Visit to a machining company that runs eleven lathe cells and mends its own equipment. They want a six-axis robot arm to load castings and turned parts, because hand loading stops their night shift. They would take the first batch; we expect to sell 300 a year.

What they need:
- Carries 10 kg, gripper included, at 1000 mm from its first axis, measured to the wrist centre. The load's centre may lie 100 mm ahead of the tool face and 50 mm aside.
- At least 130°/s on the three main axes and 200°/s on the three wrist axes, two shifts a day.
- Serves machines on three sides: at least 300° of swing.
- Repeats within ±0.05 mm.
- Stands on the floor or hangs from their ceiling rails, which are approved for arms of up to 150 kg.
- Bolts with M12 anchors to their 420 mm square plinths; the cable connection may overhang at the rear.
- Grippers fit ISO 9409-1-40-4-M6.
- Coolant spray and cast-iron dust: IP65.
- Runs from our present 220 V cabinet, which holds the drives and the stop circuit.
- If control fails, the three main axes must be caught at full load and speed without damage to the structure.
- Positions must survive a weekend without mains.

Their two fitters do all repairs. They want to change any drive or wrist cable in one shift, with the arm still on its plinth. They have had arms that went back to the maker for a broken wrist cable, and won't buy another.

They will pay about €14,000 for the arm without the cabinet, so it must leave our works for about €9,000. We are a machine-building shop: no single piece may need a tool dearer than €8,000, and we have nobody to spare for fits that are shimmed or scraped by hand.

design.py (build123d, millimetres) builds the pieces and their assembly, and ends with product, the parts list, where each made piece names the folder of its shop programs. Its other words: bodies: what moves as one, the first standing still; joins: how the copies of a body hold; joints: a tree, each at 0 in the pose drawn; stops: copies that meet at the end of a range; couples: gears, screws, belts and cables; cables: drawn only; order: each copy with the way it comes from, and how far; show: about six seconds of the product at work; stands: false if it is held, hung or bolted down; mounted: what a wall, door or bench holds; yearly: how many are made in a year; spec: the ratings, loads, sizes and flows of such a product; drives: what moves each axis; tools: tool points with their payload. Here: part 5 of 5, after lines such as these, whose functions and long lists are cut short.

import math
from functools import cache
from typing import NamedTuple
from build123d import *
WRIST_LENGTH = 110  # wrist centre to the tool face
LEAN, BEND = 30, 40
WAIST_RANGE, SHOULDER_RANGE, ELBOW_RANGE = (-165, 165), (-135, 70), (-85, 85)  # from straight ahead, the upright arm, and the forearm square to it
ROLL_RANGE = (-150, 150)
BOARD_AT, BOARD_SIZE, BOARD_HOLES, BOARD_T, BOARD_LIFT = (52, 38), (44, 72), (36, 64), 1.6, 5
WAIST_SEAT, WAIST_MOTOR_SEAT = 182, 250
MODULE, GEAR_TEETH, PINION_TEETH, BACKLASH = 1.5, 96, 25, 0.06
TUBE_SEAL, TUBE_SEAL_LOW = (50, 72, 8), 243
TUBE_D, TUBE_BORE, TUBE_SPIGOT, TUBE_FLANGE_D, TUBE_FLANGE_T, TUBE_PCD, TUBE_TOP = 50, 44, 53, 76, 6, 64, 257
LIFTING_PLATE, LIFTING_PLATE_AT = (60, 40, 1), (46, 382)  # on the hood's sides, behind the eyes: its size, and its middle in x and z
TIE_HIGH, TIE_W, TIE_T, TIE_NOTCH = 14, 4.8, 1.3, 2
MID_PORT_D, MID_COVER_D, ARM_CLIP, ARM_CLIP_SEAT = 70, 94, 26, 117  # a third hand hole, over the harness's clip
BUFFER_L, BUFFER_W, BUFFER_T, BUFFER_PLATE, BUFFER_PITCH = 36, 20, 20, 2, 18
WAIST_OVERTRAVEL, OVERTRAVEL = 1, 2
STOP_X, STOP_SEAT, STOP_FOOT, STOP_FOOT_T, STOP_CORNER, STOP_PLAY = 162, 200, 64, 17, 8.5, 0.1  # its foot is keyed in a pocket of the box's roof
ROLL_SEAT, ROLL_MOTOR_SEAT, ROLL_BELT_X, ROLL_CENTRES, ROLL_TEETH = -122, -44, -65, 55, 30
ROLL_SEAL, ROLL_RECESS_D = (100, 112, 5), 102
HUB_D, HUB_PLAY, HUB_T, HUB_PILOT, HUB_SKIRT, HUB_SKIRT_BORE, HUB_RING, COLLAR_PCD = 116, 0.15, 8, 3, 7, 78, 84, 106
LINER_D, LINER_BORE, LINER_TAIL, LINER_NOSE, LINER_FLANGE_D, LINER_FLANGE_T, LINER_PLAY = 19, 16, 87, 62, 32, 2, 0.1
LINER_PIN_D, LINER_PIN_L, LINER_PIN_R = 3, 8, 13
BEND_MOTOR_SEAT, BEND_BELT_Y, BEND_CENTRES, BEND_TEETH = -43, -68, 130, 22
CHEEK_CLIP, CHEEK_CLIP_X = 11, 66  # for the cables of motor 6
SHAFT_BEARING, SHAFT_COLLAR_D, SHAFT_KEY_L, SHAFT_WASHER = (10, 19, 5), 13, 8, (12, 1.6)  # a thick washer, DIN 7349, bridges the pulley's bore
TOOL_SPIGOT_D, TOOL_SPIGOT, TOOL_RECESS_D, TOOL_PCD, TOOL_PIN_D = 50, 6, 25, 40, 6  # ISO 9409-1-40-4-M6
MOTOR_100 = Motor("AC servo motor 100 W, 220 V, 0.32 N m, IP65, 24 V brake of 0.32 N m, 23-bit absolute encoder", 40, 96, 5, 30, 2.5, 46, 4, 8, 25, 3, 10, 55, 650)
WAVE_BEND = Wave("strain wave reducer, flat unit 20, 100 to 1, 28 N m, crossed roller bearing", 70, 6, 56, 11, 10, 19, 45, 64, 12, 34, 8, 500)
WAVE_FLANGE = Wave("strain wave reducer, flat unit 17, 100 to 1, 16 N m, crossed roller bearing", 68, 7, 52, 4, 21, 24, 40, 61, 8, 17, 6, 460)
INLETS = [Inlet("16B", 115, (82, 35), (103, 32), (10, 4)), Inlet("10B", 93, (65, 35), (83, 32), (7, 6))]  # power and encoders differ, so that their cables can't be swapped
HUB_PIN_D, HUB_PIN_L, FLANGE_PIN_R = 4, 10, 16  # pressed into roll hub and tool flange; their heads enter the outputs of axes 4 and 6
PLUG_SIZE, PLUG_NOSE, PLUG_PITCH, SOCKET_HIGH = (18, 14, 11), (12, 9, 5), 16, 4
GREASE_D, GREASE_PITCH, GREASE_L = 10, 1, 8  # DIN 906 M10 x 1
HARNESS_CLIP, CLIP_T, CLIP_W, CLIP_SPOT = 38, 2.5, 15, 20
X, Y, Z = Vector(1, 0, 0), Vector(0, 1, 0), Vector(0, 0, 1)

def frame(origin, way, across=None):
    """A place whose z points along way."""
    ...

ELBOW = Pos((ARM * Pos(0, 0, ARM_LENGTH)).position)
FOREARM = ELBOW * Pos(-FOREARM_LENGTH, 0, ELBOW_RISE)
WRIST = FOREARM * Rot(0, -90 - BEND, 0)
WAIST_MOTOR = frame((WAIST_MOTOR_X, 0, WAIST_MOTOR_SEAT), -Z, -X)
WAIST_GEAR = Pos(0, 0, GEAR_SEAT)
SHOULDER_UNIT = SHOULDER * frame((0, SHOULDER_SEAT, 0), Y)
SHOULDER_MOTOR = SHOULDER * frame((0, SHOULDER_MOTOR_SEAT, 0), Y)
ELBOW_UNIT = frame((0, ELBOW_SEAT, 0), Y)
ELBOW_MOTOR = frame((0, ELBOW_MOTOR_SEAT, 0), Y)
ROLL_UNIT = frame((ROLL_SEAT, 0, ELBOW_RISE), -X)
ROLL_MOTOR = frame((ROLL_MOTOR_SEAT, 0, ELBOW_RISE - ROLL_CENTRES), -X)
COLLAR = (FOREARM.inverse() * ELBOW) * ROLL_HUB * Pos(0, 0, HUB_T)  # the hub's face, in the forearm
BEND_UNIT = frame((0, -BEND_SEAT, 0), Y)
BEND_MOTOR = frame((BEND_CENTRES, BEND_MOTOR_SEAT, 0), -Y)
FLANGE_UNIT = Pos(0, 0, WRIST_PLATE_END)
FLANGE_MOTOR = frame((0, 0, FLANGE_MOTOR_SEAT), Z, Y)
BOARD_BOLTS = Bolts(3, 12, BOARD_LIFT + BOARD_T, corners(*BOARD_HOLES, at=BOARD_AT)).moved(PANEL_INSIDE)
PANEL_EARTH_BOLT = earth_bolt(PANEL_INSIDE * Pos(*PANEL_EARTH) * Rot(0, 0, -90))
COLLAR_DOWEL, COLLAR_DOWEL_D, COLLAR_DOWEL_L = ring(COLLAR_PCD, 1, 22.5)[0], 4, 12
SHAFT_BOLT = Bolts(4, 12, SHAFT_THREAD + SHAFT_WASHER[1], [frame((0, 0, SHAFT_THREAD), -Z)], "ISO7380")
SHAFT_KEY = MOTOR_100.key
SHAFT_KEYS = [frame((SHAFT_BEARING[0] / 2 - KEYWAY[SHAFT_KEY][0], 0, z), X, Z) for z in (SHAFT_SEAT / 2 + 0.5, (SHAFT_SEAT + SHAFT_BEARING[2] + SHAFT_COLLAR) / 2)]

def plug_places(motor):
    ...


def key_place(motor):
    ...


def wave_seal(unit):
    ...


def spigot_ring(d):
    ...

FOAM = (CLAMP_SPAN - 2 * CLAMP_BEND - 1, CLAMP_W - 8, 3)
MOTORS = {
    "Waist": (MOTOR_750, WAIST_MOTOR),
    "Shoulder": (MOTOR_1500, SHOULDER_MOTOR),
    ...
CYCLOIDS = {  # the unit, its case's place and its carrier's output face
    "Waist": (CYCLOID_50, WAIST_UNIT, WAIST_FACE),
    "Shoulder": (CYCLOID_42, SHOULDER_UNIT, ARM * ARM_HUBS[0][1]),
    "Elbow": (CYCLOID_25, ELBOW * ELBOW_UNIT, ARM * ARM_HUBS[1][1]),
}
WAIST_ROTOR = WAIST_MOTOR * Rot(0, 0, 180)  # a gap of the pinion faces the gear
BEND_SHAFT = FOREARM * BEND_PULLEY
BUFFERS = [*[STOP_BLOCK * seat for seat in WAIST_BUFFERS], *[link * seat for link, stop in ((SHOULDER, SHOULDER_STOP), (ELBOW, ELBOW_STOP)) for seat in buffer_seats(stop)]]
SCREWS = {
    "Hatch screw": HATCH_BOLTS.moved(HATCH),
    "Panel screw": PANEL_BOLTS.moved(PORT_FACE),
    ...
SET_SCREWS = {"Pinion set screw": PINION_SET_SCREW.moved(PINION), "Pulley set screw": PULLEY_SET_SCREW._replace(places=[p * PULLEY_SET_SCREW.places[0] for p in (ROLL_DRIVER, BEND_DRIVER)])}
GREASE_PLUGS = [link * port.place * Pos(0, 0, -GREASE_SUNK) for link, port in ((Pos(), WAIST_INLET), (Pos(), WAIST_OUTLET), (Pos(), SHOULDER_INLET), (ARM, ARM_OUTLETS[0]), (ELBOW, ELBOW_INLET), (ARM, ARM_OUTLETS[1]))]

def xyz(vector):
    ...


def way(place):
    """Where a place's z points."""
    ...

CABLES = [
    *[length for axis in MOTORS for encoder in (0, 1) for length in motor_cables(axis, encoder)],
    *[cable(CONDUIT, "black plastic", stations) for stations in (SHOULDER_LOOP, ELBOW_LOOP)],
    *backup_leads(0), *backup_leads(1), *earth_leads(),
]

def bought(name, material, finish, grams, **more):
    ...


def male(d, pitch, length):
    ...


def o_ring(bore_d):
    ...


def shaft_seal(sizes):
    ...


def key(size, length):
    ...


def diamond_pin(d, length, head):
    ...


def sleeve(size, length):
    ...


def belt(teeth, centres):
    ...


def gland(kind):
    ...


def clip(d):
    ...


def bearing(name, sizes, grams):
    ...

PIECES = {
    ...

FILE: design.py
    **bearing("Shaft bearing", SHAFT_BEARING, 5.5),
    **{name: {"bought": f"{bolts.norm} M{bolts.size}x{bolts.length}"} for name, bolts in SCREWS.items()},
    **{name: {"bought": f"ISO4026 M{bolts.size}x{bolts.length}"} for name, bolts in SET_SCREWS.items()},
    "Tube seal": shaft_seal(TUBE_SEAL),
    "Roll seal": shaft_seal(ROLL_SEAL),
    "Bend output seal": shaft_seal(wave_seal(WAVE_BEND)),
    "Flange output seal": shaft_seal(wave_seal(WAVE_FLANGE)),
    "Tube O-ring": o_ring(spigot_ring(TUBE_SPIGOT)),
    "Roll hub O-ring": o_ring(HUB_RING),
    "Roll belt": belt(ROLL_TEETH, ROLL_CENTRES),
    "Bend belt": belt(BEND_TEETH, BEND_CENTRES),
    "Bend input key": key(SHAFT_KEY, SHAFT_KEY_L),
    "Shaft washer": bought(f"thick washer DIN 7349 M{SHAFT_BOLT.size}, {SHAFT_WASHER[0]} x {SHAFT_WASHER[1]}, 200 HV", "steel", "zinc steel", 1.2),
    "Collar dowel": {"bought": f"ISO2338 {COLLAR_DOWEL_D}x{COLLAR_DOWEL_L}"},
    "Liner pin": {"bought": f"ISO2338 {LINER_PIN_D}x{LINER_PIN_L}"},
    "Hub dowel": diamond_pin(HUB_PIN_D, HUB_PIN_L, HUB_PIN_L / 2),
    "Board spacer": sleeve(BOARD_BOLTS.size, BOARD_LIFT),
    "Grease plug": bought(f"taper screw plug DIN 906 M{GREASE_D} x {GREASE_PITCH}", "steel", "zinc steel", 3.5, threads=male(GREASE_D, GREASE_PITCH, GREASE_L)),
    "Buffer": bought(f"stop pad {BUFFER_L} x {BUFFER_W} x {BUFFER_T}, urethane 95 Shore A on a steel plate, for two M4", "polyurethane on steel", "#6fdc2a plastic", 25),
    **{f"{axis} gland": gland("with a slit sealing insert for nine cables") for axis in ("Shoulder", "Elbow")},
    "Arm gland": gland("open bore"),
    "Harness clip": clip(HARNESS_CLIP),
    "Arm clip": clip(ARM_CLIP),

    "Cheek clip": clip(CHEEK_CLIP),
    **{f"{name} tie": bought(f"heat-stabilised harness strap, {TIE_W} wide, with ratchet head", "PA66", "white plastic", 1, flexible=True) for name in ("Cable", "Liner", "Spool")},
    "Wrist coupling": bought("latched power coupling, plug and socket with cable clamps, 15 crimped contacts, 600 V 9 A", "PA66", "black plastic", 40),
    "Encoder coupling": bought("latched signal coupling, plug and socket with cable clamps, 16 crimped contacts, shielded, 50 V 2 A", "zinc and PBT", "nickel", 35),
    "Power connector": bought("heavy-duty connector, size 16B, bulkhead housing with 40 pins, 500 V 16 A, IP65", "aluminium and PC", "grey paint", 260),
    "Encoder connector": bought("heavy-duty connector, size 10B, bulkhead housing with 42 pins, 250 V 10 A, shielded, IP65", "aluminium and PC", "grey paint", 210),
    **{name: bought(f"flange gasket for a bulkhead housing of size {inlet.size}", "rubber NBR", "black rubber", 2.5) for name, inlet in zip(("Connector seal", "Encoder seal"), INLETS)},
    "Power plug": bought("keyed servo plug, 6 pins for power, earth and brake, 250 V 15 A, 30 A peak", "PBT-GF30", "black plastic", 8),
    "Encoder plug": bought("keyed encoder plug, 7 pins, shielded, 1 A", "PBT-GF30", "black plastic", 6),
    "Backup cell": bought("primary lithium cell ER14505, 3.6 V 2.4 Ah, in a shrink sleeve, with lead and plug", "PVC", "#5a3fa0 plastic", 19),
    "Foam pad": bought("self-adhesive foam pad {:g} x {:g} x {:g}".format(*FOAM), "foam", "black rubber", 0.3),
    "Lifting plate": bought("self-adhesive plate {:g} x {:g} x {:g}, printed with the three slings and the pose for lifting".format(*LIFTING_PLATE), "aluminium", "aluminium", 6.4),
    "Earth terminal": bought(f"ring terminal M{PANEL_EARTH_BOLT.size} for one or two leads of 1.5 mm2, toothed", "copper", "tin", 1.5),
}


def each(*names):
    """The copies of screw sets and single pieces; a numbered name is one copy."""
    return [copy for name in names for copy in ([name] if name[-1].isdigit() else [f"{name}-{k + 1}" for k in range(len(SCREWS[name].places) if name in SCREWS else 1)])]


def some(name, *numbers):
    return [f"{name}-{k}" for k in numbers]


def of(axis, *parts):
    return each(*[f"{axis} {part}" for part in parts])


def plugs(axis):
    return [f"{kind} plug-{list(MOTORS).index(axis) + 1}" for kind in ("Power", "Encoder")]


def motor_frame(axis):
    return of(axis, "motor stator", "motor brake", "motor encoder", "motor screw") + plugs(axis)


def rotor(axis):
    return of(axis, "motor rotor", "motor key")


def cycloid_case(axis):
    return of(axis, "reducer case", "oil seal", "case O-ring", "case screw", "motor O-ring") + motor_frame(axis)


def cycloid_output(axis):
    return of(axis, "reducer carrier", "face O-ring", "dowel", "carrier screw")


def buffer_screws(k):
    return some("Buffer screw", 2 * k - 1, 2 * k)


def buffers(*numbers):
    return [copy for k in numbers for copy in (f"Buffer-{k}", *buffer_screws(k))]


def earth_point(k):
    return [f"Earth {part}-{k}" for part in ("terminal", "screw")]


def shaft_bearing(k):
    return [f"Shaft bearing {side} ring-{k}" for side in ("outer", "inner")]


BODIES = {
    "base": each("Pedestal"),
    "turret": each("Turret", "Tube seal", "Gear bearing outer ring", "Hood gasket", "Hood cover", "Hood screw", "Shoulder gasket", "Shoulder cap", "Shoulder cap screw", "Shoulder gland", "Harness bracket", "Bracket screw", "Cable tie") + some("Lifting plate", 1, 2) + some("Grease plug", 1, 3) + cycloid_case("Waist") + cycloid_case("Shoulder") + buffers(3, 4),
    "waist gear": each("Waist gear", "Waist gear screw", "Waist reducer input", "Gear bearing inner ring"),
    "waist rotor": rotor("Waist") + each("Waist pinion", "Pinion set screw"),
    "shoulder rotor": rotor("Shoulder") + of("Shoulder", "reducer input", "input screw"),
    "upper arm": each("Upper arm", "Arm cover screw", "Arm clip", "Arm clip screw") + of("Middle", "gasket", "cover", "cover screw") + earth_point(3) + cycloid_output("Shoulder") + cycloid_output("Elbow") + some("Arm gasket", 1, 2) + some("Arm cover", 1, 2) + some("Arm gland", 1, 2) + some("Grease plug", 4, 6),
    "elbow": of("Elbow", "housing", "gasket", "cap", "cap screw", "gland") + of("Rear", "gasket", "cover", "cover screw") + cycloid_case("Elbow") + buffers(5, 6) + motor_frame("Roll") + of("Roll", "motor plate", "plate screw", "belt", "reducer case", "case screw", "stop", "stop screw", "seal") + each("Grease plug-5", "Wrist coupling", "Encoder coupling", "Coupling screw"),
    "elbow rotor": rotor("Elbow") + of("Elbow", "reducer input", "input screw"),
    "roll rotor": rotor("Roll") + each("Roll motor pulley", "Pulley set screw-1"),
    "roll input": of("Roll", "reducer input", "pulley", "pulley screw"),
    "forearm": (
        of("Roll", "reducer output", "hub", "liner", "hub O-ring", "hub screw") + each("Hub dowel-1", "Liner pin", "Liner tie", "Forearm", "Cheek clip", "Cheek clip screw", "Collar dowel", "Collar screw") + earth_point(4)
        + each("Trunnion", "Trunnion screw", "Wrist bearing inner ring", "Bearing cap", "Shaft bearing outer ring-1", "Near cover screw", "Far cover screw") + some("Side gasket", 1, 2) + some("Side cover", 1, 2)
        + motor_frame("Bend") + of("Bend", "motor plate", "plate screw", "belt", "reducer case", "case screw", "output seal")
    ),
    "bend rotor": rotor("Bend") + each("Bend motor pulley", "Pulley set screw-2"),
    "bend input": of("Bend", "reducer input", "shaft", "pulley") + of("Shaft", "washer", "screw") + some("Bend input key", 1, 2) + some("Shaft bearing inner ring", 1, 2),
    "wrist": of("Wrist", "body", "plate", "plate screw", "bearing outer ring") + of("Bend", "reducer output", "output screw") + each("Shaft bearing outer ring-2", "Cable spool", "Spool tie") + earth_point(5) + motor_frame("Flange") + of("Flange", "reducer case", "case screw", "output seal"),
    "flange rotor": rotor("Flange") + of("Flange", "reducer input", "input screw"),
    "flange": each("Flange reducer output", "Hub dowel-2", "Tool flange", "Tool flange screw"),
}


def hinge(name, on, moves, place, limits=None):
    return {"name": name, "type": "hinge", "on": on, "moves": moves, "at": xyz(place.position), "axis": [round(v, 6) for v in way(place)], **({"range": limits} if limits else {})}


def spinner(body, on, place):
    return hinge(body, on, body, place)


def geared(follows, axis, ratio, output):
    return {"follows": follows, "drive": axis.lower(), "ratio": ratio, "between": of(axis, "reducer input", f"reducer {output}"), "unit": True}


def drive(axis, rated, peak, speed):
    return {"joint": axis.lower(), "by": of(axis, "motor stator", "motor rotor"), "rated": rated, "peak": peak, "speed": speed, "brake": True}


# ---- Order of assembly
def put(copies, come=None, travel=40):
    return {"put": each(copies) if isinstance(copies, str) else copies, **({"from": [round(v, 6) for v in come], "travel": travel} if come else {})}


def bring(copies, *moves):
    """By several straight moves, counted from its place outward."""
    return {**put(copies), "path": [xyz(move) for move in moves]}


def screw_in(name, travel=0):
    return put(name, way(SCREWS[name].places[0]), travel or SCREWS[name].length + 2)


def collar_screws():
    """Each is laid in beside the neck, then screwed home."""
    middle, bolts = (FOREARM * COLLAR).position, SCREWS["Collar screw"]
    return [bring(name, -X * (bolts.length + 2), place.position - middle) for name, place in zip(each("Collar screw"), bolts.places)]


def stretch_on(name):
    return {"put": each(name), "in_place": "opened"}


def group(name, *steps):
    return {"group": name, "steps": list(steps)}


def fit(name, come, travel):
    return put([f"@{name}"], come, travel)


def keyed_motor(axis, place=None):
    motor, seat = MOTORS[axis]
    return [put(of(axis, "motor stator", "motor rotor", "motor brake", "motor encoder")), put(f"{axis} motor key", way((place or seat) * key_place(motor)), 10)]


def plug_in(axis, *further):
    motor, place = MOTORS[axis]
    return bring(plugs(axis), way(place * plug_places(motor)[0]) * (PLUG_NOSE[2] + 0.5), *further)


def set_screw(name, k):
    return put([f"{name}-{k}"], way(SET_SCREWS[name].places[k - 1]), 10)


def sealed_reducer(axis):
    out = way(CYCLOIDS[axis][1])
    return [put(of(axis, "reducer case", "reducer carrier", "reducer input")), put(f"{axis} oil seal", out, 20), stretch_on(f"{axis} case O-ring"), put(f"{axis} face O-ring", out, 5), put(f"{axis} dowel", out, 15)]


def pitch_drive(axis):
    """Reducer from the far side and motor from the near side of axis 2 or 3."""
    name = axis.lower()
    return [
        group(f"{name} reducer", *sealed_reducer(axis)), fit(f"{name} reducer", Y, 100), screw_in(f"{axis} case screw"),
        group(f"{name} motor", *keyed_motor(axis), stretch_on(f"{axis} motor O-ring")), fit(f"{name} motor", -Y, 180),
        screw_in(f"{axis} motor screw"), screw_in(f"{axis} input screw"),
    ]


def earth(k):
    return [put(copy, way(SCREWS["Earth screw"].places[k - 1]), 10) for copy in earth_point(k)]


def pads(*numbers):
    return [put(copies, way(BUFFERS[k - 1]), BUFFER_T + 10) for k in numbers for copies in ([f"Buffer-{k}"], buffer_screws(k))]


def tie(name):
    return {"put": each(name), "in_place": "tied"}


def close_up(gasket, cover, bolts):
    come = way(SCREWS[bolts].places[0])
    return [put(gasket, come, 70), put(cover, come, 70), screw_in(bolts)]


# The harness is cut, crimped and tested on the bench, and drawn in with its contacts bare. They then latch into the plugs' shells; a release tool frees them when it is renewed.
NOSE = way(WRIST)
ORDER = [
    put("Pedestal"),
    group("waist gear", put("Waist gear"), put(of("Gear bearing", "outer ring", "inner ring"), Z, 12)),
    group("waist reducer", *sealed_reducer("Waist"), fit("waist gear", Z, 20), screw_in("Waist gear screw", 30)),
    group("turret", put("Turret"), *pads(3, 4), put("Tube seal", -Z, 80), fit("waist reducer", -Z, 70), screw_in("Waist case screw")),
    fit("turret", Z, 120), screw_in("Waist carrier screw"),
    group("tube", put("Waist tube"), stretch_on("Tube O-ring")), fit("tube", -Z, 270), screw_in("Tube screw"), put("Harness bracket", Z, 230), screw_in("Bracket screw"),
    group("waist motor", *keyed_motor("Waist", WAIST_ROTOR), stretch_on("Waist motor O-ring"), put("Waist pinion", -Z, 40), set_screw("Pinion set screw", 1)),
    fit("waist motor", Z, 250), screw_in("Waist motor screw"),
    group("stop", put("Stop block"), *pads(1, 2)), bring(["@stop"], Z * STOP_FOOT_T, X * 100), screw_in("Stop block screw"),
    *pitch_drive("Shoulder"),
    put("Upper arm", Y, 50), screw_in("Shoulder carrier screw"),
    group("roll motor", *keyed_motor("Roll"), put("Roll motor plate", -X, 35), screw_in("Roll motor screw"), put("Roll motor pulley", -X, 30), set_screw("Pulley set screw", 1)),
    group("roll reducer", put(of("Roll", "reducer case", "reducer output", "reducer input")), put("Roll pulley", X, 10), screw_in("Roll pulley screw")),
    group("roll hub", put("Roll hub"), put("Hub dowel-1", X, HUB_PIN_L + HUB_SKIRT), put(each("Collar dowel", "Liner pin"), -X, 12), put("Roll hub O-ring", -X, 5)),
    group(
        "elbow", put("Elbow housing"), *pads(5, 6), fit("roll reducer", -X, 100), screw_in("Roll case screw"), put("Roll stop", -X, 20), screw_in("Roll stop screw"),
        put("Roll seal", -X, 10), put("Roll liner", -X, LINER_TAIL + 5), fit("roll hub", -X, LINER_NOSE + 15), screw_in("Roll hub screw"),
        bring("Roll belt", X * 20, Z * ROLL_CENTRES / 2, X * 140),
        bring(["@roll motor"], X * 17.5, Z * 35, X * 150), screw_in("Roll plate screw"), *pitch_drive("Elbow"),
    ),
    fit("elbow", -Y, 50), screw_in("Elbow carrier screw"),
    *[put(f"Grease plug-{k + 1}", way(place), 12) for k, place in enumerate(GREASE_PLUGS)],
    put("Shoulder gland", Y, 10), put("Elbow gland", Y, 10),
    bring("Harness clip", -Y * 60, X * 190), screw_in("Harness clip screw"), *earth(2), tie("Cable tie"), *earth(3), put("Arm clip", Y, 40), screw_in("Arm clip screw"),
    plug_in("Waist", Z * 160), plug_in("Shoulder", -Y * 40), plug_in("Elbow", -Y * 60), plug_in("Roll", X * 70),
    put(each("Wrist coupling", "Encoder coupling"), X, 90), screw_in("Coupling screw"), tie("Liner tie"),
    put("Forearm", -X, LINER_NOSE + 15), *collar_screws(),
    group("wrist body", put("Wrist body"), bring("Earth terminal-5", Y * 5, -Plane(WRIST).x_dir * 15, Y * 60), put("Earth screw-5", Y, 70), put(of("Wrist bearing", "outer ring", "inner ring"), Y, 10)), fit("wrist body", -X, 110),
    group("bend shaft", put("Bend shaft"), put("Bend input key-2", way(BEND_SHAFT * SHAFT_KEYS[1]), 6), put(shaft_bearing(2), Y, 10)),
    group("bearing cap", put("Bearing cap"), put(shaft_bearing(1), Y, 15)),
    group(
        "bend reducer", put(of("Bend", "reducer case", "reducer output", "reducer input")), put("Bend output seal", Y, 15),
        fit("bend shaft", Y, 50), fit("bearing cap", -Y, 30), bring("Bend input key-1", way(BEND_SHAFT * SHAFT_KEYS[0]) * 2, -Y * 15),
    ),
    fit("bend reducer", -Y, 40), screw_in("Bend case screw"), screw_in("Bend output screw"),
    group("bend motor", *keyed_motor("Bend"), put("Bend motor plate", -Y, 35), screw_in("Bend motor screw"), put("Bend motor pulley", -Y, 30), set_screw("Pulley set screw", 2)),
    fit("bend motor", -Y, 125), put("Bend belt", -Y, 25), put("Bend pulley", -Y, 25), put("Shaft washer", -Y, 5), screw_in("Shaft screw"), screw_in("Bend plate screw"), plug_in("Bend", Y * 40),
    group(
        "nose", *keyed_motor("Flange"), put("Wrist plate", NOSE, 30), screw_in("Flange motor screw", MOTOR_100.length + 10),
        put(of("Flange", "reducer case", "reducer output", "reducer input"), NOSE, 25), screw_in("Flange case screw"), screw_in("Flange input screw", 25),
        put("Flange output seal", NOSE, 10),
    ),
    group("tool flange", put("Tool flange"), put("Hub dowel-2", -NOSE, HUB_PIN_L)),
    fit("nose", NOSE, 105), screw_in("Wrist plate screw"), fit("tool flange", NOSE, 10), screw_in("Tool flange screw"),
    plug_in("Flange", Y * 30), put("Cable spool", Y, 40), tie("Spool tie"), put("Trunnion", Y, 50), screw_in("Trunnion screw"),
    *earth(4), put("Cheek clip", Y, 20), screw_in("Cheek clip screw"),
    group(
        "panel", put("Connector plate"), put(each("Connector seal", "Encoder seal"), X, 5), put(each("Power connector", "Encoder connector"), X, 25), screw_in("Connector screw"),
        put(some("Board spacer", 1, 2, 3, 4), -X, 10), put("Battery board", -X, 10), screw_in("Board screw"), *earth(1),
        put(some("Backup cell", 1, 2), -X, 20), group("clamp", put("Cell clamp"), put("Foam pad", X, 20)), fit("clamp", -X, 20), screw_in("Cell clamp screw"),
    ),
    put("Connector gasket", X, 30), fit("panel", X, 40), screw_in("Panel screw"),
    *close_up("Base gasket", "Base plate", "Hatch screw"),
    *close_up("Hood gasket", "Hood cover", "Hood screw"),
    *close_up("Shoulder gasket", "Shoulder cap", "Shoulder cap screw"),
    *[group(f"arm cover {k}", put(f"Arm cover-{k}"), put(f"Arm gland-{k}", Y, 10)) for k in (1, 2)],
    put(some("Arm gasket", 1, 2), Y, 10), fit("arm cover 1", Y, 10), fit("arm cover 2", Y, 10), screw_in("Arm cover screw"),
    *close_up("Middle gasket", "Middle cover", "Middle cover screw"),
    *close_up("Elbow gasket", "Elbow cap", "Elbow cap screw"),
    *close_up("Rear gasket", "Rear cover", "Rear cover screw"),
    *close_up("Side gasket-1", "Side cover-1", "Near cover screw"),
    *close_up("Side gasket-2", "Side cover-2", "Far cover screw"),
    put("Lifting plate-1", -Y, 20), put("Lifting plate-2", Y, 20),
]

PRESSED = [
    ("Gear bearing inner ring", "Waist gear"), ("Wrist bearing outer ring", "Wrist body"),
    ("Shaft bearing outer ring-1", "Bearing cap"), ("Shaft bearing inner ring-2", "Bend shaft"), ("Collar dowel", "Roll hub"), ("Liner pin", "Roll hub"),
    ("Hub dowel-1", "Roll hub"), ("Hub dowel-2", "Tool flange"),
    # Seals, dowels and keys sit tight by their tolerances, but are drawn at their nominal sizes
    ("Tube seal", "Turret"), ("Roll seal", "Elbow housing"), ("Bend input key-1", "Bend shaft"), ("Bend input key-2", "Bend shaft"),
    *[(f"{axis} output seal", f"{axis} reducer case") for axis in ("Bend", "Flange")],
    *[(f"{axis} oil seal", f"{axis} reducer case") for axis in CYCLOIDS],
    *[(f"{axis} dowel", f"{axis} reducer carrier") for axis in CYCLOIDS],
    *[(f"{axis} motor key", f"{axis} motor rotor") for axis in MOTORS],
    # The plugs are pushed in and held by latches of their own
    *[(plug, f"{axis} motor stator") for axis in MOTORS for plug in plugs(axis)],
]

product = {
    "name": "Six-axis industrial robot arm, 10 kg, 1000 mm",
    "yearly": 300,
    "pieces": PIECES,
    "bodies": BODIES,
    "joins": [[*each(*pair), "press"] for pair in PRESSED] + [["Foam pad-1", "Cell clamp-1", "glue"], *[[f"Lifting plate-{k}", "Turret-1", "glue"] for k in (1, 2)], *[[*each(*pair), "tie"] for pair in (("Cable tie", "Harness bracket"), ("Liner tie", "Roll liner"), ("Spool tie", "Cable spool"))]],
    "joints": [  # the ranges are the controller's; axes 1 to 4 meet their stops one or two degrees further
        hinge("waist", "base", "turret", Pos(0, 0, WAIST_SEAT), list(WAIST_RANGE)),
        hinge("shoulder", "turret", "upper arm", SHOULDER_UNIT, [end - LEAN for end in SHOULDER_RANGE]),
        hinge("elbow", "upper arm", "elbow", ELBOW * ELBOW_UNIT, [end + LEAN for end in ELBOW_RANGE]),
        hinge("roll", "elbow", "forearm", ELBOW * ROLL_UNIT, list(ROLL_RANGE)),
        hinge("bend", "forearm", "wrist", FOREARM * frame((0, 0, 0), Y), [BEND - 135, BEND + 135]),
        hinge("flange", "wrist", "flange", WRIST * FLANGE_UNIT, [-360, 360]),
        spinner("waist gear", "turret", WAIST_GEAR),
        spinner("waist rotor", "turret", Pos(WAIST_MOTOR.position)),
        spinner("shoulder rotor", "turret", SHOULDER_MOTOR),
        spinner("elbow rotor", "elbow", ELBOW * ELBOW_MOTOR),
        spinner("roll input", "elbow", ELBOW * ROLL_UNIT),
        spinner("roll rotor", "elbow", ELBOW * ROLL_MOTOR),
        spinner("bend input", "forearm", FOREARM * BEND_UNIT),
        spinner("bend rotor", "forearm", FOREARM * frame(BEND_MOTOR.position, Y)),
        spinner("flange rotor", "wrist", WRIST * FLANGE_MOTOR),
    ],
    "couples": [
        geared("waist gear", "Waist", -32.54, "carrier"),
        {"follows": "waist rotor", "drive": "waist gear", "ratio": -GEAR_TEETH / PINION_TEETH, "between": each("Waist pinion", "Waist gear")},
        geared("shoulder rotor", "Shoulder", 121, "carrier"),
        geared("elbow rotor", "Elbow", -121, "carrier"),
        geared("roll input", "Roll", -80, "output"),
        {"follows": "roll rotor", "drive": "roll input", "between": of("Roll", "motor pulley", "pulley"), "belt": "Roll belt-1"},
        geared("bend input", "Bend", -100, "output"),
        {"follows": "bend rotor", "drive": "bend input", "between": of("Bend", "motor pulley", "pulley"), "belt": "Bend belt-1"},
        geared("flange rotor", "Flange", -100, "output"),
    ],
    # It stands on the floor or hangs from a ceiling. On a wall, axis 1 carries the arm's weight and is limited to 35 degrees either side of hanging.
    "drives": [drive("Waist", 230, 690, 148), drive("Shoulder", 410, 1020, 148), drive("Elbow", 230, 610, 148), drive("Roll", 34, 74, 222), drive("Bend", 28, 57, 222), drive("Flange", 16, 37, 222)],
    "stops": [
        {"joint": joint, "at": limit + side * over, "between": [link, f"Buffer-{k}"]}
        for joint, link, limits, over, pads in (
            ("waist", "Turret-1", WAIST_RANGE, WAIST_OVERTRAVEL, (2, 1)),
            ("shoulder", "Upper arm-1", [end - LEAN for end in SHOULDER_RANGE], OVERTRAVEL, (3, 4)),
            ("elbow", "Upper arm-1", [end + LEAN for end in ELBOW_RANGE], OVERTRAVEL, (6, 5)),
        )
        for side, limit, k in zip((-1, 1), limits, pads)
    ] + [{"joint": "roll", "at": limit + side * OVERTRAVEL, "between": of("Roll", "hub", "stop")} for side, limit in zip((-1, 1), ROLL_RANGE)],
    "tools": [{"on": "Tool flange-1", "at": xyz((WRIST * Pos(0, 0, WRIST_LENGTH)).position), "payload_kg": 10}],
    # Supply: the cabinet, 220 V, 4 kVA, with the breaker, the fuses, the drives and the stop circuit; its cables end at the two connectors.
    #   Motor bus, 310 V DC from the cabinet's rectifier, cut by two contactors that the stop buttons drop.
    #   Brakes, 24 V 4 A from the cabinet, one relay output each; they close when the contactors drop.
    #   Encoders, 5 V 0.15 A each from their drives; 3.6 V from the two cells, each behind a fuse and a diode, keeps their turns.
    # Each motor has a drive of its own and two cables, each to a keyed plug:
    #   power connector (16 A pins), orange cable: U, V, W, earth and the brake's pair
    #     waist and elbow, 750 W: 4 A rated, 12 A peak, 0.75 mm2; brake 0.45 A
    #     shoulder, 1.5 kW: 7.6 A rated, 23 A peak on doubled pins, 1.5 mm2; brake 0.8 A
    #     roll and bend, 200 W: 1.5 A rated, 4.6 A peak, 0.75 mm2; brake 0.3 A
    #     flange, 100 W: 1.1 A rated, 3.3 A peak, 0.75 mm2; brake 0.25 A
    #   encoder connector, green cable: three shielded pairs for 5 V, serial data and the backup supply
    # The two connectors differ in size, and power and encoders part at couplings of their own in the elbow, so they share no shell.
    # Earth: a lead of 1.5 mm2 runs to the connector plate, one to the pedestal, and one from screw to screw of upper arm, forearm and wrist, 0.06 ohm in all;
    #   turret and elbow are earthed by two motors each, on their bare seats.
    # Heat: the motors are sealed and have no fans; their losses go through their flanges into the castings, about 130 W and 25 K on the turret in a handling cycle.
    "cables": CABLES,
    "order": ORDER,
    "show": [
        {"move": {"waist": 60, "shoulder": -50, "elbow": 15, "bend": -15}, "seconds": 1.2},
        {"move": {"shoulder": -80, "elbow": 25, "bend": 5, "flange": 90}, "seconds": 0.8},
        {"move": {"shoulder": -25, "elbow": 45, "roll": 90, "bend": 90}, "seconds": 1},
        {"move": {"waist": -110, "roll": -70, "flange": -180}, "seconds": 1.4},
        {"move": {"shoulder": -70, "elbow": 20, "roll": 0, "bend": 0}, "seconds": 0.9},
        {"move": {"waist": 0, "shoulder": 0, "elbow": 0, "flange": 0}, "seconds": 1.1},
    ],
    "stands": False,
    "mounted": ["Pedestal-1"],
    "spec": {"grams": 130000, "ip": 65, "volts": 220, "mates": [["Tool flange-1", f"PCD {TOOL_PCD}"]]},
}
